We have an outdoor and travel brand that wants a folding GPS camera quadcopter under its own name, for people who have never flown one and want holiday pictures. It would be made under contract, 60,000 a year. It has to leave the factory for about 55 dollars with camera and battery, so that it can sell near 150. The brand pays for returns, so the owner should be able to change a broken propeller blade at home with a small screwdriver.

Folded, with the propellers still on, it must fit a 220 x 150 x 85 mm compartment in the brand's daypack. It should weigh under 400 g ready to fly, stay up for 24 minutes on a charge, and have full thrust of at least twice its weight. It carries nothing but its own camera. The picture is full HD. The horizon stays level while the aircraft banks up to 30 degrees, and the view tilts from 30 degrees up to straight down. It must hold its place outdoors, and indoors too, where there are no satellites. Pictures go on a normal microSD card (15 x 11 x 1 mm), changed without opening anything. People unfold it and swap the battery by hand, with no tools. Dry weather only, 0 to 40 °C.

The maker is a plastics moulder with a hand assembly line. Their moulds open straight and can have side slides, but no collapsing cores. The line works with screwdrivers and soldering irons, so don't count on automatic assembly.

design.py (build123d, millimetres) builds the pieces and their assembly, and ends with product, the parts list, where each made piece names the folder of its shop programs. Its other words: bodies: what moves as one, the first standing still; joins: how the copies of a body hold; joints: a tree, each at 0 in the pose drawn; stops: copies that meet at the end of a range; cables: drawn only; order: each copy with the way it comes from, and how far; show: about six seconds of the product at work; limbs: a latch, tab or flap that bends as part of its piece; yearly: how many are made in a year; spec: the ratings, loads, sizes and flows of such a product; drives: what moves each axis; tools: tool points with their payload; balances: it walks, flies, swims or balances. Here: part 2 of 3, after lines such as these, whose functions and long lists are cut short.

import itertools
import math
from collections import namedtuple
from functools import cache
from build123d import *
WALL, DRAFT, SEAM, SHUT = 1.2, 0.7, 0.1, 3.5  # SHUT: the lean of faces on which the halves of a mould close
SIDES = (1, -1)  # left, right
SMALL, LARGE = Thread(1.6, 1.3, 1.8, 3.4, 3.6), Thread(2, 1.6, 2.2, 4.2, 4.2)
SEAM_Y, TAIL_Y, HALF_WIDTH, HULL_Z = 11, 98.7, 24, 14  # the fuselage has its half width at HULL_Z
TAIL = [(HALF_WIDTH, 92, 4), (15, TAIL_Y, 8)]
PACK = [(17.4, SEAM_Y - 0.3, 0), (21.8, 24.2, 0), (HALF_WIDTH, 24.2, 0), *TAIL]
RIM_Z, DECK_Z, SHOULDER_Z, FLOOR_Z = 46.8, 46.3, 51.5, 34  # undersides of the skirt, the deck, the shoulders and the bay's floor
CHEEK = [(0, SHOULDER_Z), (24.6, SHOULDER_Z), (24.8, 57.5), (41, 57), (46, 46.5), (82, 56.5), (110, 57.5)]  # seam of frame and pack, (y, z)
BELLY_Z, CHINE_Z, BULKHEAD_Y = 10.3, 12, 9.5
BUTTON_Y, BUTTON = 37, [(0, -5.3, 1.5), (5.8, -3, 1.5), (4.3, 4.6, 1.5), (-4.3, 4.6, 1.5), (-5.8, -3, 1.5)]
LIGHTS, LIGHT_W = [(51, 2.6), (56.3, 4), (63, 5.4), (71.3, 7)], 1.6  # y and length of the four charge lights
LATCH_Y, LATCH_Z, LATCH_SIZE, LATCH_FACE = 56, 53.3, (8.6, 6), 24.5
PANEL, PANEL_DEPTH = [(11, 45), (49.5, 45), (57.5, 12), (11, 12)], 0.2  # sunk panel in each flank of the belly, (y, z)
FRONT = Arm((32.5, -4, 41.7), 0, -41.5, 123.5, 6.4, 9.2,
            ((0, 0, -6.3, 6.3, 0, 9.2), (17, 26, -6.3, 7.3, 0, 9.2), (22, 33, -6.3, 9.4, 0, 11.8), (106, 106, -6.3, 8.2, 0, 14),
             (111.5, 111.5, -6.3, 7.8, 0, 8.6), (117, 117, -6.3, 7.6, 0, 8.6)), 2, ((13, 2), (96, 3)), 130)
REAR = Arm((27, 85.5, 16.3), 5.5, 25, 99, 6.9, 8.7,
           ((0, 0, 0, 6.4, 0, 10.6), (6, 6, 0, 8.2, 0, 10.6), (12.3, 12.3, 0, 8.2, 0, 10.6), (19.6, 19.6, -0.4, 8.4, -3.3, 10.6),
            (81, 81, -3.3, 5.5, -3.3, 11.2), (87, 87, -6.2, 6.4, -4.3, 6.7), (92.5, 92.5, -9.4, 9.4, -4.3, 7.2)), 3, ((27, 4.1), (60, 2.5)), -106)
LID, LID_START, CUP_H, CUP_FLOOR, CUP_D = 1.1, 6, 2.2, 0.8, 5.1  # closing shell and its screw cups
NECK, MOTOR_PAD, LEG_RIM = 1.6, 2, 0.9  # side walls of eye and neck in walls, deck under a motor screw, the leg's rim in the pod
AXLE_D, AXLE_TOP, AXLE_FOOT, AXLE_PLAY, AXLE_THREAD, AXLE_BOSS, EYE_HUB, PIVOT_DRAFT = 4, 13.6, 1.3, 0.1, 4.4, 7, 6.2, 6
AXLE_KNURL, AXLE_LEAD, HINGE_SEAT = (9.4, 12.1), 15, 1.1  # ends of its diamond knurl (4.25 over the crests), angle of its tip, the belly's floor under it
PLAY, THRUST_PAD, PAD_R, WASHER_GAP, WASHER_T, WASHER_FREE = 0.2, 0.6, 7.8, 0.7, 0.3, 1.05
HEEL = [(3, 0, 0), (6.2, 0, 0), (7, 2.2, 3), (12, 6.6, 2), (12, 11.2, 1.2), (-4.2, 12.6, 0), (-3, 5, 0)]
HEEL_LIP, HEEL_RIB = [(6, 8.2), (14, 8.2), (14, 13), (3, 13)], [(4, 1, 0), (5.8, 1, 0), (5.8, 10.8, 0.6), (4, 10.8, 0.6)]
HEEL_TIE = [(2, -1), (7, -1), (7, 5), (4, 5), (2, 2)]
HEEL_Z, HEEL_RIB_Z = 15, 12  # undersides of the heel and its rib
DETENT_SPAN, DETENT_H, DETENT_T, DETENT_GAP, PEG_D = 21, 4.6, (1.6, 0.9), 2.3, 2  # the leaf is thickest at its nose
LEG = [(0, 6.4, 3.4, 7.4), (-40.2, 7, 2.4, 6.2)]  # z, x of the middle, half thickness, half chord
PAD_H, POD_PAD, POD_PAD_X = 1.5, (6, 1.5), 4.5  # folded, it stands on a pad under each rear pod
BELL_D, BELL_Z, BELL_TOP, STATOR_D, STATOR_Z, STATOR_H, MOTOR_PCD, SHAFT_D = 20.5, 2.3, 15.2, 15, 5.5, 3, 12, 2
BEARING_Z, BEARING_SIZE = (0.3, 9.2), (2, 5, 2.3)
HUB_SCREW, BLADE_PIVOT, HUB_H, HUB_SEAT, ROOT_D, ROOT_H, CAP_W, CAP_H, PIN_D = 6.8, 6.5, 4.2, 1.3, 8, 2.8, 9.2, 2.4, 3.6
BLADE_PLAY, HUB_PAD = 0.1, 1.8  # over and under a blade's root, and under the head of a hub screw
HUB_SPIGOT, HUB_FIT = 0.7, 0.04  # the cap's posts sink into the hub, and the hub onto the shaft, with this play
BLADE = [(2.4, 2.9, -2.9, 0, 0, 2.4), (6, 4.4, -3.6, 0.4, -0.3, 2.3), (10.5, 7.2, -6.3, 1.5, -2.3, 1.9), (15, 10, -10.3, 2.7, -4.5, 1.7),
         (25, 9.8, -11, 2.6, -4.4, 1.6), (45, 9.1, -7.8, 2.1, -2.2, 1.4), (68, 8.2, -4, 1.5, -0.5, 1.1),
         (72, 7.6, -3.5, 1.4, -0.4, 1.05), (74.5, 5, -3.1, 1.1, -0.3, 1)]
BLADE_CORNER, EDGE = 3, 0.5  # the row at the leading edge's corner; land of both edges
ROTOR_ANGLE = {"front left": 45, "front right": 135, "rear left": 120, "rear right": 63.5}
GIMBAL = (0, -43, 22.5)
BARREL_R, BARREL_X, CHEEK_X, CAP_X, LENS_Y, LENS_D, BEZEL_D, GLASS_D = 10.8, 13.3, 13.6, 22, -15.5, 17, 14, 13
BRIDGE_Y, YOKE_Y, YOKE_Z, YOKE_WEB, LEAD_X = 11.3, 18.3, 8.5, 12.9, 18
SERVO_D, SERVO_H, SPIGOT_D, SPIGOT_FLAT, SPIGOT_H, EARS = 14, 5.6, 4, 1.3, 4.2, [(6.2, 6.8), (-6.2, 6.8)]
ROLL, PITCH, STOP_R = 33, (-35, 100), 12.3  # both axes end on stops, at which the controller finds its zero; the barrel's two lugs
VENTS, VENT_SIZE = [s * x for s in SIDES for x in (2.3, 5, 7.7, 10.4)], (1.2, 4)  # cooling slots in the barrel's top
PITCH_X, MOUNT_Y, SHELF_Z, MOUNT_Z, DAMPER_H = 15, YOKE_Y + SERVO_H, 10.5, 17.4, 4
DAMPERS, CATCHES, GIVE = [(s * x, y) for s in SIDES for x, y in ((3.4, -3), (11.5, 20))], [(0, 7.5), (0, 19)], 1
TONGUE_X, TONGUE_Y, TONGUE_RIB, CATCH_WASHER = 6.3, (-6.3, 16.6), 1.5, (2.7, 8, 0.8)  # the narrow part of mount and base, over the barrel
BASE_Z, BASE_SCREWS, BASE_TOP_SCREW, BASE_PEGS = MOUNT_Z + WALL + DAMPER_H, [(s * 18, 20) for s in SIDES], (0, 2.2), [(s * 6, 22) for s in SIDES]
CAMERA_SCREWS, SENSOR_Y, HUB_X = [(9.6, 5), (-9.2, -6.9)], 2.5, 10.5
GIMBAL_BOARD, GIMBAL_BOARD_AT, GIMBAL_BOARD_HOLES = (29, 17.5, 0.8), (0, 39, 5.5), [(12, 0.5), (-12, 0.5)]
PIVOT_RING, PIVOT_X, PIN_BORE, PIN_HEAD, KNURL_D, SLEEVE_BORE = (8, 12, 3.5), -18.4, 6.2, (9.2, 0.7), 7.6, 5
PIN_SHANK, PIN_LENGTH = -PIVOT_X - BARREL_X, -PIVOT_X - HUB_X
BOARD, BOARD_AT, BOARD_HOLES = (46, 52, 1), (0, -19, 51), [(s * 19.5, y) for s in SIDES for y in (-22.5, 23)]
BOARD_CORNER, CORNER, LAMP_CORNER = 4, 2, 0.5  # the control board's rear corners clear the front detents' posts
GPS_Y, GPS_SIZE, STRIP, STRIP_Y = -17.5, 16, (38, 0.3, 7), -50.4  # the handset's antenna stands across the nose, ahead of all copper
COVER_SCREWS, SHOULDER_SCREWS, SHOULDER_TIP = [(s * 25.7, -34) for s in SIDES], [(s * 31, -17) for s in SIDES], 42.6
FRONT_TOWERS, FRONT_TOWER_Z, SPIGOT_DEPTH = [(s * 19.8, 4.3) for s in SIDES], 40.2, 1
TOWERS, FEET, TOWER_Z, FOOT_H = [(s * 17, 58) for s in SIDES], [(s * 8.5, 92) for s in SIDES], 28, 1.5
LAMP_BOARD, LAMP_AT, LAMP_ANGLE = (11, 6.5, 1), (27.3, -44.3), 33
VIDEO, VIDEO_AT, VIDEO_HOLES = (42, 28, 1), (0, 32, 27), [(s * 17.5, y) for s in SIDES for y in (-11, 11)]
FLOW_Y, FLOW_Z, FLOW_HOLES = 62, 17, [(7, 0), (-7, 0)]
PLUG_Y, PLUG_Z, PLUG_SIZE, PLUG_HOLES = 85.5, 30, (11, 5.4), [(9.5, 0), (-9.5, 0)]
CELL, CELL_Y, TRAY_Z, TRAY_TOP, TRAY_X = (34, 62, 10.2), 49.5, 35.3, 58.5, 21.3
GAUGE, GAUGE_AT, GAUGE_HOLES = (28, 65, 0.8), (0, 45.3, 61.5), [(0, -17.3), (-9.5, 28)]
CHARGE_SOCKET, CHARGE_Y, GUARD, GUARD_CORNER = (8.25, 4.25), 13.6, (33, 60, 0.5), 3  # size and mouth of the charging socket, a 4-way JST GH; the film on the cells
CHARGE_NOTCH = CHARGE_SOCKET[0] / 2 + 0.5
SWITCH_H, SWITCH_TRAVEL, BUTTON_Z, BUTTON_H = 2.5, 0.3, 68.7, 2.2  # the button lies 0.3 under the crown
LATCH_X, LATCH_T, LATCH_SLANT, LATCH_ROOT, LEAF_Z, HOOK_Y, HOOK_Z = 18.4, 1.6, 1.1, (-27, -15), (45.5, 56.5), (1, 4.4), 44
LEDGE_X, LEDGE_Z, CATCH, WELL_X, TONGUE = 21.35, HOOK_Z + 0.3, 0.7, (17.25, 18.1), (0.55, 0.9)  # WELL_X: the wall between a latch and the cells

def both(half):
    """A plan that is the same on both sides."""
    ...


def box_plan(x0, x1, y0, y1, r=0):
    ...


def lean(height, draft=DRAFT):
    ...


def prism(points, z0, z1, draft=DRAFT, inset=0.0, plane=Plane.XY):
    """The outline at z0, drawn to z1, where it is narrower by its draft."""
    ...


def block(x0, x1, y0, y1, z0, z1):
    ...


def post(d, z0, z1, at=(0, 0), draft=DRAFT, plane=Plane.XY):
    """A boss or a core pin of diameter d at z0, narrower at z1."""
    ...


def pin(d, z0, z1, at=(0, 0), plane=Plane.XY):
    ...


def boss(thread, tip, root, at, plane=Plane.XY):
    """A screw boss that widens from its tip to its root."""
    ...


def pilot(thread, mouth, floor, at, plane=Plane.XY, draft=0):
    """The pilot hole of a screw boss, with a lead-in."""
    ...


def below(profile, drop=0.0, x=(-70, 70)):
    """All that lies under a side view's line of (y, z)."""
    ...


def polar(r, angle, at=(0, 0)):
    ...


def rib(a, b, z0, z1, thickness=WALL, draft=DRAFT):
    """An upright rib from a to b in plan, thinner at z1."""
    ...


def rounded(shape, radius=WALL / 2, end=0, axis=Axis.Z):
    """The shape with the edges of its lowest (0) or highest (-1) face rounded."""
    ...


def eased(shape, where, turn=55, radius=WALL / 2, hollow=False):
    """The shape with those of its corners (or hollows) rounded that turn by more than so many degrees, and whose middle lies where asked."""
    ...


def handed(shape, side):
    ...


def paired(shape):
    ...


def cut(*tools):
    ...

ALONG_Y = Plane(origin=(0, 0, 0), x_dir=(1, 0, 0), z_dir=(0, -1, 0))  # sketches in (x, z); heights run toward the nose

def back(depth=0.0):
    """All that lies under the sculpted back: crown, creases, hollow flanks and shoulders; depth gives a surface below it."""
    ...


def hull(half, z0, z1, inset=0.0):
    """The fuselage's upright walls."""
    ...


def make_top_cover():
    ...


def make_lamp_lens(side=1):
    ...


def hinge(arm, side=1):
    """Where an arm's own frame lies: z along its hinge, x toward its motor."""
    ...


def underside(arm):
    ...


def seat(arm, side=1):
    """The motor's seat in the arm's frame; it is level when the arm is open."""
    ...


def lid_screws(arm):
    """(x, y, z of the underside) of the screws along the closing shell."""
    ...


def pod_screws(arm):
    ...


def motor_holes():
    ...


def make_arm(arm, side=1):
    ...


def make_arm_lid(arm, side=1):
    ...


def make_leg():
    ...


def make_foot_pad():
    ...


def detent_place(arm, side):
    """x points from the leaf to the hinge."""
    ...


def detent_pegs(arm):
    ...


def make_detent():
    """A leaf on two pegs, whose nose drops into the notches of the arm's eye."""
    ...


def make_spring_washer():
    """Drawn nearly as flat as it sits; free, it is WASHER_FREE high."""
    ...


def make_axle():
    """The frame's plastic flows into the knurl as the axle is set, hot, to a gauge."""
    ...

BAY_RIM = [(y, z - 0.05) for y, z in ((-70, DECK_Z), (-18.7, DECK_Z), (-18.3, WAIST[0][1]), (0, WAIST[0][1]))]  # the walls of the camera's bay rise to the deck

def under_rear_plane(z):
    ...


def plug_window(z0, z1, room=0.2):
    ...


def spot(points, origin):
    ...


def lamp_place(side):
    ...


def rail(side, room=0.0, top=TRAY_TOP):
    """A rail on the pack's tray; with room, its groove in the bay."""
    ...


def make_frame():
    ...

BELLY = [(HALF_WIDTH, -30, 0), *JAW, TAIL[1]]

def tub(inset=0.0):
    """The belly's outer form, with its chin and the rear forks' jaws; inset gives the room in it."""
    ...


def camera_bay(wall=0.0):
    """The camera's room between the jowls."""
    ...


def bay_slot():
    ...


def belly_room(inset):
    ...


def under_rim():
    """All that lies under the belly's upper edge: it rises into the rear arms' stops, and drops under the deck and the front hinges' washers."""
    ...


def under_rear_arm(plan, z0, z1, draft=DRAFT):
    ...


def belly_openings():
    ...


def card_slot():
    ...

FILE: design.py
def towers():
    """Place and top of each screw tower; the frame's boss is spigoted into it."""
    return [*((at, TOWER_Z) for at in TOWERS + FEET), *((at, FRONT_TOWER_Z) for at in FRONT_TOWERS)]


HINGE_SCREW_Z = -WASHER_GAP - AXLE_FOOT - HINGE_SEAT


def shoulder_seats():
    return [(at, SHOULDER_TIP) for at in SHOULDER_SCREWS]


def tower_bores():
    return [*(post(LARGE.head + 0.1, z - WALL, -1, at, -DRAFT) for at, z in towers() + shoulder_seats()),
            *(post(4.4, HINGE_SCREW_Z, -9, draft=-arm.tilt - 0.5).moved(hinge(arm, s)) for arm in (FRONT, REAR) for s in SIDES)]


def axle_seat(arm, side):
    """The belly's tapered seat for an axle's foot."""
    return post(AXLE_D + 0.04, -WASHER_GAP - AXLE_FOOT, 0, draft=-PIVOT_DRAFT).moved(hinge(arm, side))


def washer_room(side):
    return post(11.3, -WASHER_GAP, 1, draft=-PIVOT_DRAFT).moved(hinge(REAR, side))


def flank_panel(side):
    return prism(PANEL, side * 15, side * 30, 0, plane=Plane.YZ).cut(prism(both(BELLY), 10, 45, -DRAFT, 0.38 + PANEL_DEPTH + lean(CHINE_Z - 10)))


@cache
def make_belly():
    x, y, z = FRONT.pivot
    seat_z, inner = z - WASHER_GAP, belly_room(WALL / 2)
    form, room = (eased(tub(inset), lambda at: at.Z < SHOULDER_TIP, 45, inset + WALL / 2, hollow=True) for inset in (0, WALL))
    with BuildPart() as belly:
        add([form, *paired(under_rear_arm(HEEL, 21, HEEL_Z)), *paired(under_rear_arm(HEEL_RIB, HEEL_Z + 0.5, HEEL_RIB_Z))])
        cut(eased(room, lambda at: at.Z < BELLY_Z + WALL + SEAM, 35), *[flank_panel(s) for s in SIDES])
        add(under_rim(), mode=Mode.INTERSECT)
        add(camera_bay(WALL) & tub(WALL / 2) & below(BAY_RIM))
        cut(camera_bay(), bay_slot())
        # room for the rear hinges' washers, a boss for each axle, and ribs from the front ones to the nearest screws
        for s, *screws in zip(SIDES, SHOULDER_SCREWS, FRONT_TOWERS):
            cut(washer_room(s))
            add([post(AXLE_BOSS + 0.6, seat_z, 30, (s * x, y), -DRAFT) & inner, *(rib((s * x, y), at, seat_z - 0.9, 30, 1, -DRAFT) & inner for at in screws)])
            add(post(AXLE_BOSS + 0.2, BELLY_Z + WALL / 2, 19, (s * REAR.pivot[0], REAR.pivot[1] + 0.3)) & under_rear_plane(-WASHER_GAP))
            add(handed(under_rear_arm(HEEL_TIE, BELLY_Z, 19) & under_rear_plane(-WASHER_GAP - PLAY) & inner, s))
            cut(*[shape for arm in (FRONT, REAR) for shape in (axle_seat(arm, s), pin(LARGE.clear, -6, 0).moved(hinge(arm, s)))])
        add([post(3, z, BELLY_Z, (x, y), -DRAFT) & inner for x, y, z in detent_pegs(REAR)])  # these keep the rear detents on their pegs
        # screw towers, of which the rear two are the feet
        floor, lip, seats = BELLY_Z + WALL / 2, SPIGOT_DEPTH, towers() + shoulder_seats()
        add([post(LARGE.head + 2.4, z + lip, BELLY_Z, at, -DRAFT) & inner for at, z in seats if at not in FEET])
        add([shape for at in FEET for shape in (post(LARGE.head + 2.4, TOWER_Z + lip, floor, at, -DRAFT), post(7.4, FOOT_H, floor + 0.2, at, -DRAFT))])
        cut(*[post(LARGE.boss + 0.05, z, z + 2 * lip, at, -5) for at, z in seats], *tower_bores())
        cut(*[pin(LARGE.clear, z - 2, z + 1, at) for at, z in seats])
        cut(*belly_openings(), card_slot())  # vents, flow camera's window and microSD slot
    return belly.part


# ================================================================ battery pack
PACK_RIM = [(0, TRAY_TOP), (24.9, TRAY_TOP), (25, CHEEK[2][1]), *CHEEK[3:]]
TRAY = [(17.4, SEAM_Y + 0.35, 0), (TRAY_X, 23.3, 0), (TRAY_X, 90, 4), (13.5, 95.8, 6)]


@cache
def pack_room(depth=WALL):
    return Part() + (hull([(17.4, SEAM_Y - 0.3, 0), (HALF_WIDTH, 31, 0), *TAIL], 40, 75, depth * 0.92) & back(depth))


def latch_place(side):
    return Pos(0, LATCH_Y) * Rot(Z=0 if side > 0 else 180)


def latch_notch(side):
    w, h = LATCH_SIZE
    top = LATCH_Z + h / 2 + 0.2
    plan = both([(w / 2 + 0.1 + lean(top - 40, SHUT), 40, 0), (w / 2 + 0.1, top, h / 2)])
    return prism(plan, 21.6, 30, 0, plane=Plane.YZ).moved(latch_place(side))


def button_plan():
    return [(x, y + BUTTON_Y, r) for x, y, r in BUTTON]


def light_plans():
    return [box_plan(-LIGHT_W / 2, LIGHT_W / 2, y - length / 2, y + length / 2, LIGHT_W / 2 - 0.1) for y, length in LIGHTS]


def weld_rib():
    """The rib under the pack's lid, whose tongue is sheared into the step of the tray's rim by ultrasound; drawn as welded."""
    step, depth = TONGUE
    rib = (prism(both(TRAY), TRAY_TOP, 74, -DRAFT, 0.1) & pack_room(WALL / 2)).fuse(prism(both(TRAY), TRAY_TOP, TRAY_TOP - depth, inset=step))
    return rib.cut(prism(both(TRAY), TRAY_TOP - 1, 75, DRAFT, 1.1))


def tray_seat():
    """The lid's rebate for the tray's rim."""
    return prism(both(TRAY), TRAY_TOP, 40, -DRAFT, -0.05)


def charge_notch():
    """The charging socket looks out of the pack's front, which the aircraft covers."""
    top = GAUGE_AT[2] + GAUGE[2] + CHARGE_SOCKET[1] + 0.8
    return prism(both([(CHARGE_NOTCH + lean(top - 55, SHUT), 55, 0), (CHARGE_NOTCH, top, 1.3)]), -SEAM_Y + 3, -SEAM_Y - 3, 0, plane=ALONG_Y)


@cache
def make_pack_lid():
    gauge_top = GAUGE_AT[2] + GAUGE[2]
    with BuildPart() as lid:
        add(hull(PACK, 42, 75))
        add(back(), mode=Mode.INTERSECT)
        cut(eased(pack_room(), lambda at: at.Z > SHOULDER_Z, 40), below(PACK_RIM))
        y, z = CHEEK[4]  # a rib backs each cheek's point against the tray
        add([prism(box_plan(s * 20.6, s * 23.4, y - 0.4, y + 0.4), z + 1.5, 62, -0.5) & pack_room(WALL / 2) for s in SIDES])
        cut(tray_seat())
        add(weld_rib())
        for at in spot(GAUGE_HOLES, GAUGE_AT):
            add(boss(SMALL, gauge_top, 74, at) & back(WALL / 2))
            cut(pilot(SMALL, gauge_top, gauge_top + 4, at))
        cut(charge_notch(), *[latch_notch(s) for s in SIDES], prism(button_plan(), 62, 75, 0, -0.15), *[prism(plan, 62, 75, 0, -SEAM) for plan in light_plans()])
    return lid.part


def tray_room(inset=1.1):
    return rounded(prism(both(TRAY), TRAY_TOP + 1, TRAY_Z + inset, inset=inset))


def tray_notch(side):
    top, floor = TRAY_TOP + 1, HOOK_Z - 3.3
    notch = prism(box_plan(10, 45, LATCH_ROOT[1] + 1, HOOK_Y[1] + 0.5), floor, top, -SHUT) & prism(box_plan(19.6, 50, -30, 30), top, floor)
    return notch.moved(latch_place(side))


def latch_root(inset=0.0):
    """The wedge at a latch's end; the notch in the lid keeps it down in its pocket."""
    return prism(box_plan(LATCH_X, LATCH_X + LATCH_T, *LATCH_ROOT), LEAF_Z[0], TRAY_Z + 1.1, 0.5, inset)


def latch_well(side):
    """A latch's room, which a wall parts from the cells; pressed right in, the latch stops on that wall."""
    (y0, y1), top = LATCH_ROOT, TRAY_TOP - TONGUE[1]
    rooms = [prism(box_plan(WELL_X[1], 21, start, HOOK_Y[1] + 1.8), top, floor, 0.5) for start, floor in ((y0 - 0.6, LEAF_Z[0] - 0.3), (y1 + 1, TRAY_Z + 1.1))]
    return [room.moved(latch_place(side)) & tray_room(1.08) for room in rooms]


@cache
def make_pack_tray():
    (w, d), (step, depth), y0 = PLUG_SIZE, TONGUE, LATCH_ROOT[0]
    with BuildPart() as tray:
        add([rounded(prism(both(TRAY), TRAY_TOP, TRAY_Z), WALL), *(rail(s) for s in SIDES)])
        cut(tray_room(), prism(both(TRAY), TRAY_TOP, TRAY_TOP - depth, inset=step))
        for s in SIDES:  # a well for each latch, with a pocket for its root
            add(prism(box_plan(WELL_X[0], 20.6, y0 - 1.5, HOOK_Y[1] + 2.7, 0.5), TRAY_TOP - depth - 0.1, TRAY_Z + 0.5, -0.5).moved(latch_place(s)))
            cut(*latch_well(s), tray_notch(s), latch_root(0.04).moved(latch_place(s)))
        add(prism(box_plan(-CHARGE_NOTCH - 0.3, CHARGE_NOTCH + 0.3, TRAY[0][1], TRAY[0][1] + 1), TRAY_TOP - depth - 0.2, GAUGE_AT[2] + GAUGE[2] - 0.2))  # closes the socket's notch
        add(prism(box_plan(-w / 2, w / 2, PLUG_Y - d / 2, PLUG_Y + d / 2, 1), TRAY_Z + 0.5, TRAY_Z + 4, inset=-2.1))
        cut(plug_window(TRAY_Z - 1, TRAY_Z + 5, 1 + SEAM))
    return tray.part


def leaf_form(inset=0.0):
    """A latch's leaf from above: it slants outward from its root, which leaves it room to be pressed."""
    (y0, y1), tip = LATCH_ROOT, HOOK_Y[1]
    inner = [(LATCH_X + inset, y0 - 5), (LATCH_X + inset, y1), (LATCH_X + LATCH_SLANT + inset, tip), (LATCH_X + LATCH_SLANT + inset, tip + 5)]
    return prism([*inner, *((x + LATCH_T - inset, y) for x, y in reversed(inner))], 30, 65, 0)


@cache
def make_latch():
    (w, h), (z0, z1), (y0, y1), low, heel = LATCH_SIZE, LEAF_Z, HOOK_Y, HOOK_Z - 3, LATCH_X + LATCH_SLANT + 0.5
    plate = [(LATCH_ROOT[0], z0), (y0, z0, 1), (y0, low), (y1, low), (y1, z1, 1), (LATCH_ROOT[0], z1, 1)]
    key = box_plan(-w / 2, w / 2, LATCH_Z - h / 2, LATCH_Z + h / 2, h / 2 - 0.1)
    with BuildPart() as latch:
        add([prism(plate, 15, 25, 0, plane=Plane.YZ) & leaf_form(), latch_root()])  # leaf
        add(prism(key, heel, LATCH_FACE, plane=Plane.YZ))
        cut(prism(key, LATCH_X, LATCH_FACE - 1.3, inset=WALL, plane=Plane.YZ))
        add(prism([(heel, low), (LEDGE_X - 0.2, low), (LEDGE_X + CATCH, HOOK_Z - 0.6), (LEDGE_X + CATCH, HOOK_Z), (heel, HOOK_Z)], -y1, -y0, 0, plane=ALONG_Y))  # hook
    return latch.part


def make_cell_guard():
    """Film that keeps screw heads and solder joints off the cells, even when these have swollen by a tenth."""
    with BuildPart() as film:
        with BuildSketch():
            RectangleRounded(GUARD[0], GUARD[1], GUARD_CORNER)
        extrude(amount=GUARD[2])
    return film.part


@cache
def make_power_button():
    with BuildPart() as button:
        add(prism(button_plan(), BUTTON_Z + 0.1, BUTTON_Z + BUTTON_H, 1))
        add(prism(button_plan(), BUTTON_Z, BUTTON_Z + 1.1, 0, -0.9))  # flange
        cut(prism(button_plan(), BUTTON_Z - 1, BUTTON_Z + BUTTON_H - 1.3, 1, 1.1))
        add(post(2.6, GAUGE_AT[2] + GAUGE[2] + SWITCH_H, BUTTON_Z + BUTTON_H - 1.1, (0, BUTTON_Y), -DRAFT))  # plunger
        with BuildSketch(Plane.XY.offset(BUTTON_Z + BUTTON_H)):  # the rim of the power sign
            with Locations((0, BUTTON_Y)):
                Circle(3.2)
                Circle(2.4, mode=Mode.SUBTRACT)
        extrude(amount=-0.2, mode=Mode.SUBTRACT)
    return button.part


@cache
def make_light_guide():
    first, last = LIGHTS[0][0] - 3, LIGHTS[-1][0] + 5
    with BuildPart() as guide:
        add([prism(plan, 65, 75, 0) for plan in light_plans()])
        add(back(), mode=Mode.INTERSECT)
        add(block(-2.4, 2.4, first, last, 60, 75) & back(WALL + 0.03))  # bar
        cut(back(2 * WALL))
    return guide.part


# ================================================================ rotors
def camber(x, lead, trail):
    return 0.045 * (lead - trail) * max(0, min(1, (x - BLADE[0][0]) / 10))


def blade_section(row, hand):
    x, lead, trail, z_lead, z_trail, thick = row
    crest = lambda z: (x, hand * (0.55 * lead + 0.45 * trail), 0.55 * z_lead + 0.45 * z_trail + camber(x, lead, trail) + z)
    a, b = [[(x, hand * y, z + s * EDGE / 2) for s in SIDES] for y, z in ((lead, z_lead), (trail, z_trail))]
    return Wire([Edge.make_spline([a[0], crest(thick / 2), b[0]], parameters=[0, 0.45, 1]), Edge.make_line(b[0], b[1]),
                 Edge.make_spline([b[1], crest(-thick / 2), a[1]], parameters=[0, 0.55, 1]), Edge.make_line(a[1], a[0])])


def blade_runs():
    """The rows of the root's flare, of the blade, and of its tip."""
    return BLADE[:BLADE_CORNER + 1], BLADE[BLADE_CORNER:-2], BLADE[-3:]


@cache
def make_blade(hand):
    """hand 1 turns anticlockwise seen from above (A), -1 clockwise (B)."""
    with BuildPart() as blade:
        Cylinder(ROOT_D / 2, ROOT_H)
        for rows in blade_runs():
            add(Solid.make_loft([blade_section(row, hand) for row in rows]))
        Hole((PIN_D + PLAY) / 2)
    return blade.part


BLADE_PINS, HUB_SCREWS = [(s * BLADE_PIVOT, 0) for s in SIDES], [(0, s * HUB_SCREW) for s in SIDES]
CAP_Z, BLADE_SCREW_Z = HUB_H + ROOT_H + 2 * BLADE_PLAY, HUB_H - HUB_SPIGOT - 1.1


def hub_pockets():
    return [*(pin(SMALL.head, 0, BLADE_SCREW_Z, at) for at in BLADE_PINS), pin(SHAFT_D + HUB_FIT, 0, HUB_H - WALL)]


@cache
def make_hub():
    with BuildPart() as hub:
        with BuildSketch():
            Circle(BELL_D / 2 - 0.2)
        extrude(amount=HUB_SEAT, taper=8)
        with BuildSketch(Plane.XY.offset(HUB_SEAT)):
            SlotCenterToCenter(2 * BLADE_PIVOT, 6.2)
        extrude(amount=HUB_H - HUB_SEAT, taper=1)
        with BuildSketch(Plane.XY.offset(HUB_SEAT)):
            SlotCenterToCenter(2 * HUB_SCREW, 6, rotation=90)
        extrude(amount=1.7, taper=1)
        add(prism(box_plan(-1.6, 1.6, -3, 3, 0.6), HUB_H - 0.5, CAP_Z, 1))
        cut(*hub_pockets(), *[pin(SMALL.clear, 0, HUB_H, at) for at in BLADE_PINS], *[pin(PIN_D + HUB_FIT, HUB_H - HUB_SPIGOT, HUB_H, at) for at in BLADE_PINS])
        cut(*[pin(4.3, HUB_PAD, HUB_H, at) for at in HUB_SCREWS], *[pin(2.2, 0, HUB_H, at) for at in HUB_SCREWS])
        with PolarLocations(7.4, 4, 45):  # cooling holes
            Hole(0.9)
    return hub.part


@cache
def make_hub_cap():
    with BuildPart() as cap:
        with BuildSketch():
            RectangleRounded(2 * BLADE_PIVOT + CAP_W, CAP_W, 3.8)
        extrude(amount=CAP_H, taper=1)
        fillet(cap.edges().group_by(Axis.Z)[-1], 0.5)
        tip = HUB_H - HUB_SPIGOT - CAP_Z
        for at in BLADE_PINS:  # the blades' posts centre the cap in the hub and take the screws' load
            add([pin(PIN_D, 0, tip + 0.2, at), post(PIN_D, tip + 0.2, tip, at, 45)])
            cut(pilot(SMALL, tip, CAP_H - 1, at))
    return cap.part


def make_motor_stator():
    """Base, bearing tube and nine-tooth core."""
    with BuildPart() as stator:
        add([pin(19, 0, 2), pin(6.6, 2, BEARING_Z[1] + BEARING_SIZE[2])])
        with BuildSketch(Plane.XY.offset(STATOR_Z)):
            Circle(STATOR_D / 2)
            Circle(STATOR_D / 2 - 0.6, mode=Mode.SUBTRACT)
            with PolarLocations(STATOR_D / 2, 9, 20):
                Rectangle(2, 1, mode=Mode.SUBTRACT)
            with PolarLocations(5, 9):
                Rectangle(4.2, 1.2)
            Circle(3.9)
        extrude(amount=STATOR_H)
        cut(pin(4, 0, 12), pin(BEARING_SIZE[1], 0, BEARING_Z[0] + BEARING_SIZE[2]), pin(BEARING_SIZE[1], BEARING_Z[1], 12))
        cut(*[pin(2, 0, 2, at) for at in motor_holes()])
    return stator.part


def make_motor_winding():
    with BuildPart() as winding:
        for k in range(9):
            tooth = Plane.YZ.rotated((0, 0, 40 * k))
            coil = prism(box_plan(-1.3, 1.3, STATOR_Z - 1.1, STATOR_Z + STATOR_H + 1.1, 1), 4, 6.6, -12, plane=tooth)
            add(coil.cut(prism(box_plan(-0.6, 0.6, STATOR_Z, STATOR_Z + STATOR_H), 3, 8, 0, plane=tooth)))
        add(pin(11, 3.6, 4.5).cut(pin(9, 3, 5)))  # the star point and the phase links
    return winding.part


def make_motor_bearing():
    bore, outside, width = BEARING_SIZE
    with BuildPart() as bearing:
        Cylinder(outside / 2, width, align=(Align.CENTER, Align.CENTER, Align.MIN))
        Hole(bore / 2 + 0.01)
    return bearing.part


def make_motor_bell():
    """Bell with its shaft and the shaft's clip."""
    r, top = BELL_D / 2, BELL_TOP
    with BuildPart() as bell:
        with BuildSketch(Plane.XZ):
            Polygon((0, -1), (1, -1), (1, -0.2), (1.7, -0.2), (1.7, 0.25), (1, 0.25), (1, 11.55), (1.6, 11.55), (2.6, top - 2.2), (9.3, top - 2.2),
                    (9.3, 10), (8.9, 10), (8.9, 4), (9.6, 4), (9.6, BELL_Z), (r, BELL_Z), (r, top - 3.2), (r - 0.2, top - 3), (r, top - 2.8),
                    (r, top - 0.4), (r - 0.4, top), (1, top), (1, top + 2), (0.7, top + 2.3), (0, top + 2.3), align=None)
        revolve(axis=Axis.Z)
        with PolarLocations(6.6, 4, 45):
            with Locations((0, 0, top - 1)):
                Cylinder(2, 3, mode=Mode.SUBTRACT)
        cut(*[pin(2, top - 2.2, top, at) for at in HUB_SCREWS])
    return bell.part


def make_motor_magnets():
    with BuildPart() as magnets:
        with BuildSketch(Plane.XY.offset(STATOR_Z - 0.5)):
            Circle(8.9)
            Circle(7.75, mode=Mode.SUBTRACT)
            with PolarLocations(8, 12):
                Rectangle(1.3, 0.6, mode=Mode.SUBTRACT)
        extrude(amount=STATOR_H + 1)
    return magnets.part


# ================================================================ gimbal
def spigot(z0, z1, room=0.0, plane=Plane.XY):
    """The gimbal motors' shaft with its flat toward the plane's +y."""
    return pin(SPIGOT_D + 2 * room, z0, z1, plane=plane) & prism(box_plan(-3, 3, -3, SPIGOT_FLAT + room), z0, z1, 0, plane=plane)


PITCH_PLANE = Plane(origin=(0, 0, 0), x_dir=(0, 0, -1), z_dir=(1, 0, 0))  # its y is the gimbal's y
ROLL_PLANE = Plane(origin=(0, 0, 0), x_dir=(-1, 0, 0), z_dir=(0, 1, 0))  # its y is up


def barrel(inset=0.0):
    """The camera's barrel, whose ends have draft both ways from its middle."""
    x, tip = BARREL_X - inset * 1.6, BARREL_X - inset * 1.6 - lean(12)
    return pin(2 * (BARREL_R - inset), -15, 15, plane=Plane.YZ) & prism(both([(tip, -12, 0), (x, 0, 0), (tip, 12, 0)]), -12, 12, 0)


def shaft_seats():
    return [spigot(9, 15, SEAM / 2, PITCH_PLANE), pin(KNURL_D - 0.04, -15, -9, plane=Plane.YZ)]


def shaft_hubs(room=0.0):
    return [pin(d + 2 + room, s * (HUB_X - room), s * 40, plane=Plane.YZ) for s, d in zip(SIDES, (SPIGOT_D, KNURL_D))]


def lens_bore():
    return post(BEZEL_D + 0.15, -LENS_Y, 3, draft=-DRAFT, plane=ALONG_Y)


def barrel_half(way):
    """The camera's barrel before (-1) or behind (1) its axis."""
    with BuildPart() as half:
        add(barrel())
        if way < 0:
            add(post(LENS_D + 1.6, 3, -LENS_Y, draft=3.6, plane=ALONG_Y))
            cut(lens_bore())
        cut(barrel(WALL))
        add(block(-20, 20, 0, way * 20, -20, 20), mode=Mode.INTERSECT)
    return half.part

def pitch_stop(end):
    """A lug on the barrel, whose corner meets the yoke's bridge at that end of the pitch."""
    meets = math.degrees(math.acos(BRIDGE_Y / STOP_R))
    y, z = polar(STOP_R, -math.copysign(meets, end) - end)
    return prism(box_plan(-0.8, 0.8, z * 0.7, z), -y, 0, -0.5, plane=ALONG_Y).cut(barrel(WALL / 2))


def barrel_vents():
    w, length = VENT_SIZE
    return [prism(box_plan(x - w / 2, x + w / 2, 8.4, 12), 0, -length, 1, plane=ALONG_Y) for x in VENTS]


@cache
def make_camera_front():
    with BuildPart() as shell:
        add([barrel_half(-1), pitch_stop(PITCH[1])])
        for at in CAMERA_SCREWS:
            add(boss(SMALL, 0, 12, at, ALONG_Y) & barrel(WALL / 2))
            cut(pilot(SMALL, 0, 5, at, ALONG_Y))
        corners = [box_plan(s * 5.6, s * 6.8, -s * 4.7, -s * 6.5) for s in SIDES]  # posts that hold the image board by two corners
        add([prism(plan, -SENSOR_Y, 12, -0.5, plane=ALONG_Y) & barrel(WALL / 2) for plan in corners])
        cut(*shaft_hubs(0.1))
    return shell.part


def camera_counterbores():
    return [post(SMALL.head, -LID, -14, at, -DRAFT, ALONG_Y) for at in CAMERA_SCREWS]


@cache
def make_camera_back():
    with BuildPart() as shell:
        add([barrel_half(1), pitch_stop(PITCH[0])])
        cut(*barrel_vents())
        for at in CAMERA_SCREWS:
            add(post(CUP_D + 0.2, 0, -12, at, -DRAFT, ALONG_Y) & barrel(WALL / 2))
            cut(pin(SMALL.clear, 0, -3, at, ALONG_Y))
        for s, half in zip(SIDES, (SPIGOT_D / 2 + 1, KNURL_D / 2 + 1)):  # ribs that press the image board forward, and ribs behind the hubs
            add(prism(box_plan(s * 3.4, s * 4.7, -6, 6), -SENSOR_Y - 1, -12, -0.5, plane=ALONG_Y) & barrel(WALL / 2))
            add(prism(box_plan(s * HUB_X, s * 15, -half, half), 0, -12, -DRAFT, plane=ALONG_Y) & barrel(WALL / 2))
        add([hub & barrel() for hub in shaft_hubs()])  # bonded on the pitch motor's flatted shaft, and pressed on the pivot's knurl
        cut(*camera_counterbores(), *shaft_seats())
    return shell.part


def make_camera_module():
    """Image board with its inertial sensor, lens holder and lens barrel."""
    with BuildPart() as module:
        add([block(-6.5, 6.5, SENSOR_Y, SENSOR_Y + 1, -6.5, 6.5), block(-5.5, 5.5, -2, SENSOR_Y, -5.5, 5.5), block(-1.5, 1.5, SENSOR_Y + 1, SENSOR_Y + 1.9, -1.5, 1.5)])
        add([pin(9, 2, 10, plane=ALONG_Y), pin(BEZEL_D, 10, -LENS_Y + 0.6, plane=ALONG_Y)])
        cut(pin(GLASS_D, -LENS_Y - 0.5, -LENS_Y + 1, plane=ALONG_Y))
    return module.part


def make_camera_glass():
    r = GLASS_D / 2
    with BuildPart() as glass:
        with BuildSketch():
            with BuildLine():
                Polyline((0, LENS_Y - 2), (0, LENS_Y + 0.5), (r, LENS_Y + 0.5), (r, LENS_Y - 0.5))
                TangentArc((0, LENS_Y - 2), (r, LENS_Y - 0.5), tangent=(1, 0))
            make_face()
        revolve(axis=Axis.Y)
    return glass.part


def cheek_face(inset=0.0):
    """Side view (y, z) of the yoke's cheeks."""
    r, y, z = BARREL_R - inset, BRIDGE_Y + 1.4 - inset * 1.15, YOKE_Z - inset
    with BuildSketch() as face:
        with BuildLine():
            ThreePointArc((0, r), (-r, 0), (0, -r))
            Polyline((0, -r), (y, -z), (y, z), (0, r))
        make_face()
    return face.sketch.face()


def cheek(x0, x1, inset0=0.0, inset1=0.0):
    return Solid.make_loft([Plane.YZ.offset(x) * cheek_face(i).outer_wire() for x, i in ((x0, inset0), (x1, inset1))], ruled=True)


def cheek_room(side):
    return handed(rounded(cheek(CHEEK_X + 1.25, CAP_X, WALL + 0.1, WALL), axis=Axis.X), side)


def bridge_room():
    return rounded(prism(box_plan(-20, 20, -YOKE_Z, YOKE_Z, 2.2), -BRIDGE_Y - 1.4, -YOKE_Y - 1, -DRAFT, 1.35, ALONG_Y), axis=Axis.Y)


def yoke_gap(height=12):
    """The camera's room between the cheeks."""
    return prism(both([(CHEEK_X + 0.3, -12, 0), (CHEEK_X + 0.02, BRIDGE_Y, 0)]), -height, height, 0)


def cheek_bores(side):
    """Pilot holes and shaft hole for the pitch motor on the left, the pivot bearing's seat on the right."""
    if side > 0:
        return [*(pilot(SMALL, PITCH_X + SERVO_H - 1, CHEEK_X + 1.3, at, PITCH_PLANE) for at in EARS), pin(SPIGOT_D + 1, 12, 16, plane=Plane.YZ)]
    _, outside, width = PIVOT_RING
    return [pin(outside + SEAM, PIVOT_X, PIVOT_X + width, plane=Plane.YZ), pin(outside - 1.2, PIVOT_X, -12, plane=Plane.YZ)]


@cache
def make_yoke():
    rear = BRIDGE_Y + 1.4
    with BuildPart() as yoke:
        add([cheek(s * CHEEK_X, s * CAP_X) for s in SIDES])
        add(prism([(CHEEK_X + 1, BRIDGE_Y), (CAP_X - 1, rear - 0.3), (15, rear + 3), (-15, rear + 3), (1 - CAP_X, rear - 0.3), (-CHEEK_X - 1, BRIDGE_Y)], -9, 9, 0)
            & prism(box_plan(-25, 25, -YOKE_Z, YOKE_Z), -BRIDGE_Y, -YOKE_Y, plane=ALONG_Y))
        cut(bridge_room(), *[cheek_room(s) for s in SIDES])
        cut(yoke_gap())
        # hub on the roll motor's shaft
        add(post(7, -YOKE_Y, -rear + 0.3, draft=-DRAFT, plane=ALONG_Y))
        cut(spigot(YOKE_Y - SPIGOT_H - 0.1, YOKE_Y, SEAM / 2, ROLL_PLANE), pin(SMALL.clear, 10, 15, plane=ROLL_PLANE), pin(3.6, 10, YOKE_WEB, plane=ROLL_PLANE))
        # bosses of the pitch motor and seat of the pivot's bearing
        for x, y in EARS:
            side = prism(box_plan(x, math.copysign(12, x), y - 1.2, 14), PITCH_X + SERVO_H - 1, CHEEK_X + 0.8, -DRAFT, plane=PITCH_PLANE)
            add(boss(SMALL, PITCH_X + SERVO_H - 1, CHEEK_X + 0.8, (x, y), PITCH_PLANE).fuse(side) & cheek(CHEEK_X + 0.5, CAP_X, WALL / 2, WALL / 2))
        add(post(PIVOT_RING[1] + 2 * WALL, PIVOT_X, -CHEEK_X - 0.8, draft=-DRAFT, plane=Plane.YZ))
        cut(*cheek_bores(1), *cheek_bores(-1), *yoke_lead_holes())
    return yoke.part


def yoke_lead_holes():
    """Notches that are open to the cheeks' rims: the leads are laid in with their plugs on, and the end caps close them."""
    return [prism(box_plan(s * (LEAD_X - 1.3), s * (CAP_X + 3), -1.3, 1.3, 1.2), -BRIDGE_Y + 0.3, -YOKE_Y, -DRAFT, plane=ALONG_Y) for s in SIDES]


@cache
def make_end_cap():
    with BuildPart() as cap:
        add(cheek(0, WALL, 0, 0.6))
        add(cheek(-1.2, 0, WALL + 0.15, WALL + 0.08).cut(cheek(-2, 0, WALL + 1, WALL + 1), block(-2, 1, 3.5, 20, -20, 20)))  # lip
        cut(pin(8, WALL - 0.2, 2, plane=Plane.YZ))
        add(post(5, WALL - 0.3, WALL + 0.2, draft=20, plane=Plane.YZ))
    return cap.part


def make_pivot():
    head_d, head_h = PIN_HEAD
    with BuildPart() as pivot:
        add([pin(head_d, 0, head_h), pin(PIVOT_RING[0], -PIN_SHANK, 0), pin(KNURL_D, -PIN_LENGTH, 0)])  # the thin end is knurled
        chamfer(pivot.edges().group_by(Axis.Z)[0], 0.2)
        Hole(PIN_BORE / 2)
    return pivot.part


def make_pivot_sleeve():  # slit, so that it is clipped over the camera's leads and keeps them off the brass
    length = PIN_LENGTH + PIN_HEAD[1]
    with BuildPart() as sleeve:
        Cylinder(PIN_BORE / 2 + 0.05, length)
        Hole(SLEEVE_BORE / 2)
        cut(block(0, PIN_BORE, -0.05, 0.05, -length, length))
    return sleeve.part


def make_pivot_ring(inner):
    """Ball bearing MR128ZZ."""
    bore, outside, width = PIVOT_RING
    split = (bore + outside) / 4
    with BuildPart() as ring:
        Cylinder(split - 0.05 if inner else outside / 2, width, align=(Align.CENTER, Align.CENTER, Align.MIN))
        Hole(bore / 2 if inner else split)
    return ring.part


def make_gimbal_stator():
    """z = 0 is the bell's face; the foot carries two ears and two linear Hall sensors."""
    with BuildPart() as stator:
        with BuildSketch(Plane.XY.offset(SERVO_H - 1)):
            Circle(SERVO_D / 2)
            for at in EARS:
                SlotCenterPoint((at[0] * 0.75, at[1] * 0.75), at, 3.2)
            with Locations(*EARS):
                Circle(SMALL.clear / 2, mode=Mode.SUBTRACT)
        extrude(amount=1)
        with BuildSketch(Plane.XY.offset(1.3)):
            Circle(2.8)
            with PolarLocations(3.8, 9):
                Rectangle(3, 1.7)
        extrude(amount=2.6)
        add(pin(5, 1.3, SERVO_H - 1))
        cut(pin(2.02, 1, SERVO_H - 1))
    return stator.part


def make_gimbal_rotor():
    with BuildPart() as rotor:
        add([pin(SERVO_D, 0, SERVO_H - 1.2), spigot(-SPIGOT_H, 0)])
        cut(pin(11.2, 1.1, SERVO_H).cut(pin(2, 0, SERVO_H - 1.1)), pin(1.6, -SPIGOT_H, -0.5))
    return rotor.part


def mount_pilots():
    return [pilot(SMALL, MOUNT_Y, MOUNT_Y + 4.8, at, ROLL_PLANE) for at in EARS]


def tongue(half, rear, corner=1):
    """Plan of mount and base: narrow over the barrel, which rolls past it, and wide behind the yoke."""
    tip, neck = TONGUE_Y
    return both([(TONGUE_X, tip, 2.8), (TONGUE_X, neck, 1), (half, neck, 2), (half, rear, corner)])


def tongue_ribs(z0, z1):
    """They stiffen both tongues, and meet when the mount has risen by GIVE."""
    return [prism(box_plan(s * (TONGUE_X - WALL), s * (TONGUE_X - 0.1), 1.2, 23), z0, z1) for s in SIDES]


@cache
def make_gimbal_mount():
    top, shelf, wall = MOUNT_Z + WALL, SHELF_Z + WALL, MOUNT_Y + 1.6
    stop = (YOKE_Z - lean(2)) / math.cos(math.radians(ROLL)) + (TONGUE_X - 0.1) * math.tan(math.radians(ROLL))
    with BuildPart() as mount:
        add([prism(tongue(15, wall, 0), top, MOUNT_Z, 0), *tongue_ribs(top - 0.2, top + TONGUE_RIB)])
        add(prism(box_plan(-8.4, 8.4, MOUNT_Y, wall), shelf, -4, 0.5))  # the roll motor's wall
        add(prism([(MOUNT_Y, shelf), (wall + 0.1, shelf), (wall, MOUNT_Z), (MOUNT_Y - 0.1, MOUNT_Z)], -15, 15, 0, plane=Plane.YZ))  # the step leans for its draft
        add(prism(both([(15, MOUNT_Y, 0), (15, GIMBAL_BOARD_AT[1] + 3.5, 1)]), shelf, SHELF_Z, 0))  # the board's shelf
        for s in SIDES:  # the yoke's bridge meets these at each end of the roll
            add(prism(box_plan(s * (TONGUE_X - 1.5), s * (TONGUE_X - 0.1), BRIDGE_Y + 2, BRIDGE_Y + 4.2), stop, MOUNT_Z + 0.3, -DRAFT))
        for x, z in EARS:
            add(prism(box_plan(x - 1.8, x + 1.8, MOUNT_Y + 0.5, MOUNT_Y + 5.8, 0.5), SHELF_Z + 0.5, z - 1.9))
        for at in spot(GIMBAL_BOARD_HOLES, GIMBAL_BOARD_AT):
            add(boss(SMALL, GIMBAL_BOARD_AT[2] + GIMBAL_BOARD[2], SHELF_Z + 0.5, at))
            cut(pilot(SMALL, GIMBAL_BOARD_AT[2] + GIMBAL_BOARD[2], shelf, at))
        cut(*mount_pilots(), *[pin(3, MOUNT_Z, top, at) for at in DAMPERS], *[pin(LARGE.boss + 2 * GIVE, MOUNT_Z, top, at) for at in CATCHES])
    return mount.part


CATCH_Z = MOUNT_Z - GIVE


@cache
def make_gimbal_base():
    """z = 0 is its underside. A washer under each catch post keeps the mount from falling, should a damper pull out."""
    tip, lug = CATCH_Z - BASE_Z, WALL - 4
    with BuildPart() as base:
        add([prism(tongue(21, MOUNT_Y + 0.6), 0, WALL, 1), *tongue_ribs(0.2, -TONGUE_RIB)])
        add([boss(SMALL, lug, 0.2, BASE_TOP_SCREW), *(post(LARGE.boss, tip, 0.2, at, -DRAFT) for at in CATCHES)])
        add([post(PEG_D, WALL - 0.2, 2 * WALL, at, 3) for at in BASE_PEGS])
        cut(pilot(SMALL, WALL, lug, BASE_TOP_SCREW), *[pilot(LARGE, tip, WALL, at) for at in CATCHES])
        cut(*[pin(3, 0, WALL, at) for at in DAMPERS], *[pin(SMALL.clear, 0, WALL, at) for at in BASE_SCREWS])
    return base.part


def make_catch_washer():
    bore, outside, thickness = CATCH_WASHER
    with BuildPart() as washer:
        Cylinder(outside / 2, thickness, align=(Align.CENTER, Align.CENTER, Align.MAX))
        Hole(bore / 2)
    return washer.part


def make_damper():
    """Silicone damper ball with a neck and a barb at each end; z = 0 is its middle."""
    h = DAMPER_H / 2
    half = [(0.8, h + WALL + 1), (1.6, h + WALL + 1), (2.1, h + WALL), (1.5, h + WALL), (1.5, h), (2.5, h), (3.2, 0.6)]
    with BuildPart() as damper:
        with BuildSketch(Plane.XZ):
            Polygon(*half, *[(r, -z) for r, z in reversed(half)], (0.8, -h + 1), (2.2, 0), (0.8, h - 1), align=None)
        revolve(axis=Axis.Z)
    return damper.part


# ================================================================ boards and bought electrics
def make_board(size, holes, corner=CORNER):
    with BuildPart() as board:
        with BuildSketch():
            RectangleRounded(size[0], size[1], corner)
            if holes:
                with Locations(*holes):
                    Circle(SMALL.clear / 2, mode=Mode.SUBTRACT)
        extrude(amount=size[2])
    return board.part


def make_control_board():
    return make_board(BOARD, BOARD_HOLES, BOARD_CORNER)


def make_gimbal_board():
    return make_board(GIMBAL_BOARD, GIMBAL_BOARD_HOLES)


def make_gauge_board():
    return make_board(GAUGE, GAUGE_HOLES)


def make_lamp_board():
    return make_board(LAMP_BOARD, [], LAMP_CORNER)


def make_gps_module():
    with BuildPart() as module:
        add([block(-GPS_SIZE / 2, GPS_SIZE / 2, -GPS_SIZE / 2, GPS_SIZE / 2, 0, 2.4), prism(box_plan(-7.5, 7.5, -7.5, 7.5, 1.5), 2.4, 6.4, 0), pin(2, 6.4, 6.9, (0, 1))])
    return module.part


def gps_room(inset=WALL):
    half = GPS_SIZE / 2 + 2.8
    return prism(box_plan(-half, half, -half, half, 2.4), 0, 8.5 - inset, 1, inset)


@cache
def make_gps_cover():
    with BuildPart() as cover:
        add(rounded(gps_room(0), 1.5 * WALL, -1))
        cut(rounded(gps_room(), end=-1))
    return cover.part


def make_video_module():
    """Encoder and 5 GHz radio under a shield, with a microSD holder (card 15 x 11 x 1)."""
    with BuildPart() as module:  # its parts and sockets face the belly's vents
        add([make_board(VIDEO, VIDEO_HOLES), block(-4, 12, -10, 8, 0, -2.4), block(-21, -7, -6.8, 6.8, 0, -1.8), block(-6, 7, -14, -11, 0, -2), block(-4, 4, 10.5, 14, 0, -2)])
        cut(block(-21, -9, -5.6, 5.6, -0.3, -1.5))
    return module.part


def make_flow_camera():
    with BuildPart() as camera:
        add([make_board((19, 11, 0.8), FLOW_HOLES), block(-4, 4, -4, 4, -2.5, 0), pin(6, -2.5, BELLY_Z + 0.3 - FLOW_Z), block(-3, 3, -5.5, -2.5, 0.8, 2.6)])
    return camera.part


def make_pack_plug():
    """Keyed blade plug on a flange; z = 0 is the flange's top."""
    w, d = PLUG_SIZE
    with BuildPart() as plug:
        add([prism(box_plan(-12, 12, -d / 2, d / 2, 1), -1.2, 0, 0), prism(box_plan(-w / 2, w / 2, -d / 2, d / 2, 1), 0, 11, 0)])
        cut(*[pin(SMALL.clear, -2, 0, at) for at in PLUG_HOLES])
    return plug.part


def make_pack_socket():
    w, d = PLUG_SIZE
    with BuildPart() as socket:
        add(prism(box_plan(-w / 2, w / 2, -d / 2, d / 2, 1), 0, 9, 0, -1))
        cut(prism(box_plan(-w / 2, w / 2, -d / 2, d / 2, 1), 0, PLUG_Z + 11 - TRAY_Z + 0.05, 0, -0.05))
    return socket.part


def make_cell():
    with BuildPart() as cell:
        Box(*CELL, align=(Align.CENTER, Align.CENTER, Align.MIN))
        fillet(cell.edges().filter_by(Axis.Y), 2)
    return cell.part


def make_tact_switch():
    with BuildPart() as switch:
        add(block(-2.25, 2.25, -2.25, 2.25, 0, 1.5))
        cut(pin(3.3, 0.9 - SWITCH_TRAVEL, 1.2), pin(2.3, 1, 1.5))
    return switch.part


def make_switch_stem():
    with BuildPart() as stem:
        add([pin(3.2, 0.9, 1.2), pin(2.2, 1.2, SWITCH_H)])
    return stem.part


def make_antenna():
    with BuildPart() as strip:
        Box(0.6, 7, 28, align=(Align.CENTER, Align.CENTER, Align.MAX))
    return strip.part


def make_handset_antenna():
    """Printed dipole for 2.4 GHz on a coaxial lead."""
    with BuildPart() as strip:
        Box(*STRIP, align=(Align.CENTER, Align.MIN, Align.MIN))
    return strip.part


def make_foot(d, h):
    with BuildPart() as foot:
        add(post(d, 0, -h, draft=math.degrees(math.atan(0.5 / h))))
    return foot.part


def make_screw(d, length, head_d, head_h, point=0.0):
    """Pan head with a cross recess; a thread-forming one has a point."""
    with BuildPart() as screw:
        with BuildSketch(Plane.XZ):
            tip = [(0.15, -length), (d / 2, point - length)] if point else [(0.38 * d, -length), (d / 2, 0.12 * d - length)]
            Polygon((0, -length), *tip, (d / 2, 0), (head_d / 2, 0), (head_d / 2, head_h * 0.55), (head_d * 0.35, head_h), (0, head_h), align=None)
        revolve(axis=Axis.Z)
        with Locations((0, 0, head_h)):
            for turn in (0, 90):
                Box(head_d * 0.55, d * 0.22, head_h, rotation=(0, 0, turn), mode=Mode.SUBTRACT)
    return screw.part


# ================================================================ where everything lies
CORNERS = [("front left", FRONT, 1), ("front right", FRONT, -1), ("rear left", REAR, 1), ("rear right", REAR, -1)]
HANDS = [1, -1, -1, 1]  # diagonal rotors turn the same way
UP = Rot(X=180)  # a screw that is driven from below
hinges = [hinge(arm, side) for _, arm, side in CORNERS]
motors = [hinge(arm, side) * seat(arm, side) for _, arm, side in CORNERS]
bells = [Pos(m.position) * Rot(Z=ROTOR_ANGLE[name]) for m, (name, _, _) in zip(motors, CORNERS)]
hubs = [b * Pos(0, 0, BELL_TOP) for b in bells]
blades = [[h * Rot(Z=turn) * Pos(BLADE_PIVOT, 0, HUB_H + BLADE_PLAY + ROOT_H / 2) for turn in (0, 180)] for h in hubs]
legs = [h * Pos(FRONT.length, 0, 0) for h in hinges[:2]]
gimbal = Pos(GIMBAL)
roll_motor = gimbal * Location(ROLL_PLANE) * Pos(0, 0, YOKE_Y)
pitch_motor = gimbal * Location(PITCH_PLANE) * Pos(0, 0, PITCH_X)
pivot_seat = gimbal * Pos(PIVOT_X, 0, 0) * Rot(Y=-90)
ANTENNA_AT = Pos(LEG[0][1] - LEG[0][2] + 1.45, 0, -3) * Rot(Y=-2.3)  # on the leg's inner wall
BOARD_TOP = BOARD_AT[2] + BOARD[2]
switch_place = Pos(0, BUTTON_Y, GAUGE_AT[2] + GAUGE[2])


def cupped(screws):
    """Places of the screws in an arm's cups."""
    return [h * Pos(x, side * y, z + CUP_H - CUP_FLOOR) * UP for h, (_, arm, side) in zip(hinges, CORNERS) for x, y, z in screws(arm)]


if __name__ == "__main__":
    small, short, large = make_screw(1.6, 5, 3, 1.33, 1.28), make_screw(1.6, 4, 3, 1.33, 1.28), make_screw(2, 6, 3.8, 1.66, 1.6)
    m2, m2x5, m16 = make_screw(2, 4, 4, 1.6), make_screw(2, 5, 4, 1.6), make_screw(1.6, 4, 3.2, 1.3)
    axle, pod_pad, catch_washer = make_axle(), make_foot(*POD_PAD), make_catch_washer()
    stator, winding, bearing, bell, magnets = make_motor_stator(), make_motor_winding(), make_motor_bearing(), make_motor_bell(), make_motor_magnets()
    washer, damper, cell, foot, antenna, lamp_board = make_spring_washer(), make_damper(), make_cell(), make_foot(7, FOOT_H), make_antenna(), make_lamp_board()
    gimbal_stator, gimbal_rotor = make_gimbal_stator(), make_gimbal_rotor()
    assembly = Compound(children=[
        Pos() * make_frame(),  # Frame-1
        Pos() * make_belly(),  # Belly-1
        Pos() * make_top_cover(),  # Top cover-1
        Pos() * make_lamp_lens(1),  # Left lamp lens-1
        Pos() * make_lamp_lens(-1),  # Right lamp lens-1
        *[lamp_place(s) * Pos(0, LAMP_BOARD[2] / 2, LAMP_BOARD[1] / 2) * Rot(X=90) * lamp_board for s in SIDES],  # Lamp board
        Pos(BOARD_AT) * make_control_board(),  # Control board-1
        *[Pos(*at, BOARD_TOP) * small for at in spot(BOARD_HOLES, BOARD_AT)],  # Board screw
        Pos(0, GPS_Y, BOARD_TOP) * make_gps_module(),  # GPS module-1
        Pos(0, GPS_Y, BOARD_TOP) * make_gps_cover(),  # GPS cover-1
        Pos(0, STRIP_Y, DECK_Z + WALL) * make_handset_antenna(),  # Handset antenna-1
        Pos(VIDEO_AT) * make_video_module(),  # Video module-1
        *[Pos(*at, VIDEO_AT[2]) * UP * small for at in spot(VIDEO_HOLES, VIDEO_AT)],  # Video screw
        Pos(0, FLOW_Y, FLOW_Z) * make_flow_camera(),  # Flow camera-1
        *[Pos(*at, FLOW_Z) * UP * short for at in spot(FLOW_HOLES, (0, FLOW_Y))],  # Flow camera screw
        Pos(0, PLUG_Y, PLUG_Z) * make_pack_plug(),  # Pack plug-1
        *[Pos(*at, PLUG_Z - 1.2) * UP * small for at in spot(PLUG_HOLES, (0, PLUG_Y))],  # Plug screw
        *[Pos(*at, DECK_Z) * UP * large for at in COVER_SCREWS],  # Cover screw
        *[Pos(*at, SHOULDER_TIP - WALL) * UP * large for at in SHOULDER_SCREWS],  # Belly screw
        *[Pos(*at, z - WALL) * UP * large for at, z in towers()],  # Belly screw
        *[Pos(*at, FOOT_H) * foot for at in FEET],  # Belly pad
        *[detent_place(arm, side) * make_detent() for _, arm, side in CORNERS],  # Detent
        hinges[0] * make_arm(FRONT, 1),  # Front left arm-1
        hinges[1] * make_arm(FRONT, -1),  # Front right arm-1
        hinges[2] * make_arm(REAR, 1),  # Rear left arm-1
        hinges[3] * make_arm(REAR, -1),  # Rear right arm-1
        hinges[0] * make_arm_lid(FRONT, 1),  # Front left closing shell-1
        hinges[1] * make_arm_lid(FRONT, -1),  # Front right closing shell-1
        hinges[2] * make_arm_lid(REAR, 1),  # Rear left closing shell-1
        hinges[3] * make_arm_lid(REAR, -1),  # Rear right closing shell-1
        *[h * axle for h in hinges],  # Hinge axle
        *[h * Rot(X=180) * Rot(Z=90) * washer for h in hinges],  # Hinge washer
        *[h * Pos(0, 0, HINGE_SCREW_Z) * UP * m2x5 for h in hinges],  # Hinge screw
        *[h * Pos(REAR.length + POD_PAD_X, 0, underside(REAR)) * pod_pad for h in hinges[2:]],  # Pod pad
        *[place * small for place in cupped(lid_screws)],  # Arm screw
        *[place * short for place in cupped(pod_screws)],  # Pod screw
        *[place * make_leg() for place in legs],  # Leg
        *[place * Pos(LEG[1][1], 0, LEG[1][0]) * make_foot_pad() for place in legs],  # Foot pad
        *[place * ANTENNA_AT * antenna for place in legs],  # WiFi antenna
        *[m * stator for m in motors],  # Motor stator
        *[m * winding for m in motors],  # Motor winding
        *[m * Pos(0, 0, z) * bearing for m in motors for z in BEARING_Z],  # Motor bearing
        *[m * Pos(*at, -MOTOR_PAD) * UP * m2 for m in motors for at in motor_holes()],  # Motor screw
        *[b * bell for b in bells],  # Motor bell
        *[b * magnets for b in bells],  # Motor magnets
        *[h * make_hub() for h in hubs],  # Hub
        *[h * Pos(0, 0, CAP_Z) * make_hub_cap() for h in hubs],  # Hub cap
        *[h * Pos(*at, HUB_PAD) * m2 for h in hubs for at in HUB_SCREWS],  # Hub screw
        *[h * Pos(*at, BLADE_SCREW_Z) * UP * small for h in hubs for at in BLADE_PINS],  # Blade screw
        *[place * make_blade(1) for pair, hand in zip(blades, HANDS) if hand > 0 for place in pair],  # Blade A
        *[place * make_blade(-1) for pair, hand in zip(blades, HANDS) if hand < 0 for place in pair],  # Blade B
        gimbal * Pos(0, 0, BASE_Z) * make_gimbal_base(),  # Gimbal base-1
        *[gimbal * Pos(*at, BASE_Z) * UP * short for at in BASE_SCREWS],  # Gimbal screw
        gimbal * Pos(*BASE_TOP_SCREW, BASE_Z + 2 * WALL) * small,  # Gimbal top screw-1
        *[gimbal * Pos(*at, CATCH_Z) * catch_washer for at in CATCHES],  # Catch washer
        *[gimbal * Pos(*at, CATCH_Z - CATCH_WASHER[2]) * UP * large for at in CATCHES],  # Catch screw
        *[gimbal * Pos(*at, BASE_Z - DAMPER_H / 2) * damper for at in DAMPERS],  # Damper
        gimbal * make_gimbal_mount(),  # Gimbal mount-1
        gimbal * Pos(GIMBAL_BOARD_AT) * Pos(0, 0, GIMBAL_BOARD[2]) * Rot(Y=180) * make_gimbal_board(),  # Gimbal board-1
        *[gimbal * Pos(*at, GIMBAL_BOARD_AT[2]) * UP * small for at in spot(GIMBAL_BOARD_HOLES, GIMBAL_BOARD_AT)],  # Gimbal board screw
        roll_motor * gimbal_stator,  # Roll stator-1
        roll_motor * gimbal_rotor,  # Roll rotor-1
        *[roll_motor * Pos(*at, SERVO_H - 1) * UP * small for at in EARS],  # Roll motor screw
        roll_motor * Pos(0, 0, YOKE_WEB - YOKE_Y) * UP * m16,  # Yoke screw-1
        gimbal * make_yoke(),  # Yoke-1
        pitch_motor * gimbal_stator,  # Pitch stator-1
        pitch_motor * gimbal_rotor,  # Pitch rotor-1
        *[pitch_motor * Pos(*at, SERVO_H) * small for at in EARS],  # Pitch motor screw
        *[gimbal * Rot(Y=turn) * Pos(CAP_X, 0, 0) * make_end_cap() for turn in (0, 180)],  # End cap
        pivot_seat * Pos(0, 0, -PIVOT_RING[2]) * make_pivot_ring(False),  # Pivot outer ring-1
        pivot_seat * Pos(0, 0, -PIVOT_RING[2]) * make_pivot_ring(True),  # Pivot inner ring-1
        pivot_seat * make_pivot(),  # Camera pivot-1
        pivot_seat * Pos(0, 0, (PIN_HEAD[1] - PIN_LENGTH) / 2) * make_pivot_sleeve(),  # Pivot sleeve-1
        gimbal * make_camera_front(),  # Camera front-1
        gimbal * make_camera_back(),  # Camera back-1
        gimbal * make_camera_module(),  # Camera module-1
        gimbal * make_camera_glass(),  # Camera lens-1
        *[gimbal * Pos(x, LID, z) * Rot(X=-90) * small for x, z in CAMERA_SCREWS],  # Camera screw
        Pos() * make_pack_tray(),  # Pack tray-1
        Pos() * make_pack_lid(),  # Pack lid-1
        *[latch_place(s) * make_latch() for s in SIDES],  # Latch
        *[Pos(0, CELL_Y, TRAY_Z + 1.1 + k * CELL[2]) * cell for k in range(2)],  # Cell
        Pos(0, CELL_Y, TRAY_Z + 1.1 + 2 * CELL[2]) * make_cell_guard(),  # Cell guard-1
        Pos(0, PLUG_Y, TRAY_Z) * make_pack_socket(),  # Pack socket-1
        Pos(GAUGE_AT) * make_gauge_board(),  # Gauge board-1
        *[Pos(*at, GAUGE_AT[2]) * UP * short for at in spot(GAUGE_HOLES, GAUGE_AT)],  # Gauge screw
        switch_place * make_tact_switch(),  # Power switch-1
        switch_place * make_switch_stem(),  # Switch stem-1
        Pos() * make_power_button(),  # Power button-1
        Pos() * make_light_guide(),  # Light guide-1
    ])

GREY, BLACK = "#c6c8c8 plastic", "#1d1d1f plastic"
MOTOR = "brushless outrunner 1503, 2S, 2100 KV, 5 A"
SERVO = "brushless gimbal motor 1103 with two linear Hall sensors (sine and cosine), 7.4 V 0.4 A"
SWITCH = "tact switch 4.5 x 4.5 x 2.5, 1.6 N, 12 V 50 mA"
PLUG = "keyed blade connector pair, 2 poles, 25 A"
CAMERA = "camera module 1080p with lens and inertial sensor, 3.3 V 0.6 W"


def made(folder, material, finish, **more):
    return {"folder": folder, "material": material, "finish": finish, **more}


def bought(name, finish, grams, **more):
    return {"bought": name, "finish": finish, "grams": grams, **more}


def tapped(holes, z0, z1, d=2, pitch=0.4):
    return [{"male": False, "d": d, "pitch": pitch, "from": [x, y, z0], "to": [x, y, z1]} for x, y in holes]


pieces = {
    "Frame": made("frame", "ABS", GREY), "Belly": made("belly", "ABS", GREY), "Top cover": made("top_cover", "ABS", GREY),
    "Left lamp lens": made("left_lamp_lens", "PC", "#161a28 plastic"), "Right lamp lens": made("right_lamp_lens", "PC", "#161a28 plastic"),
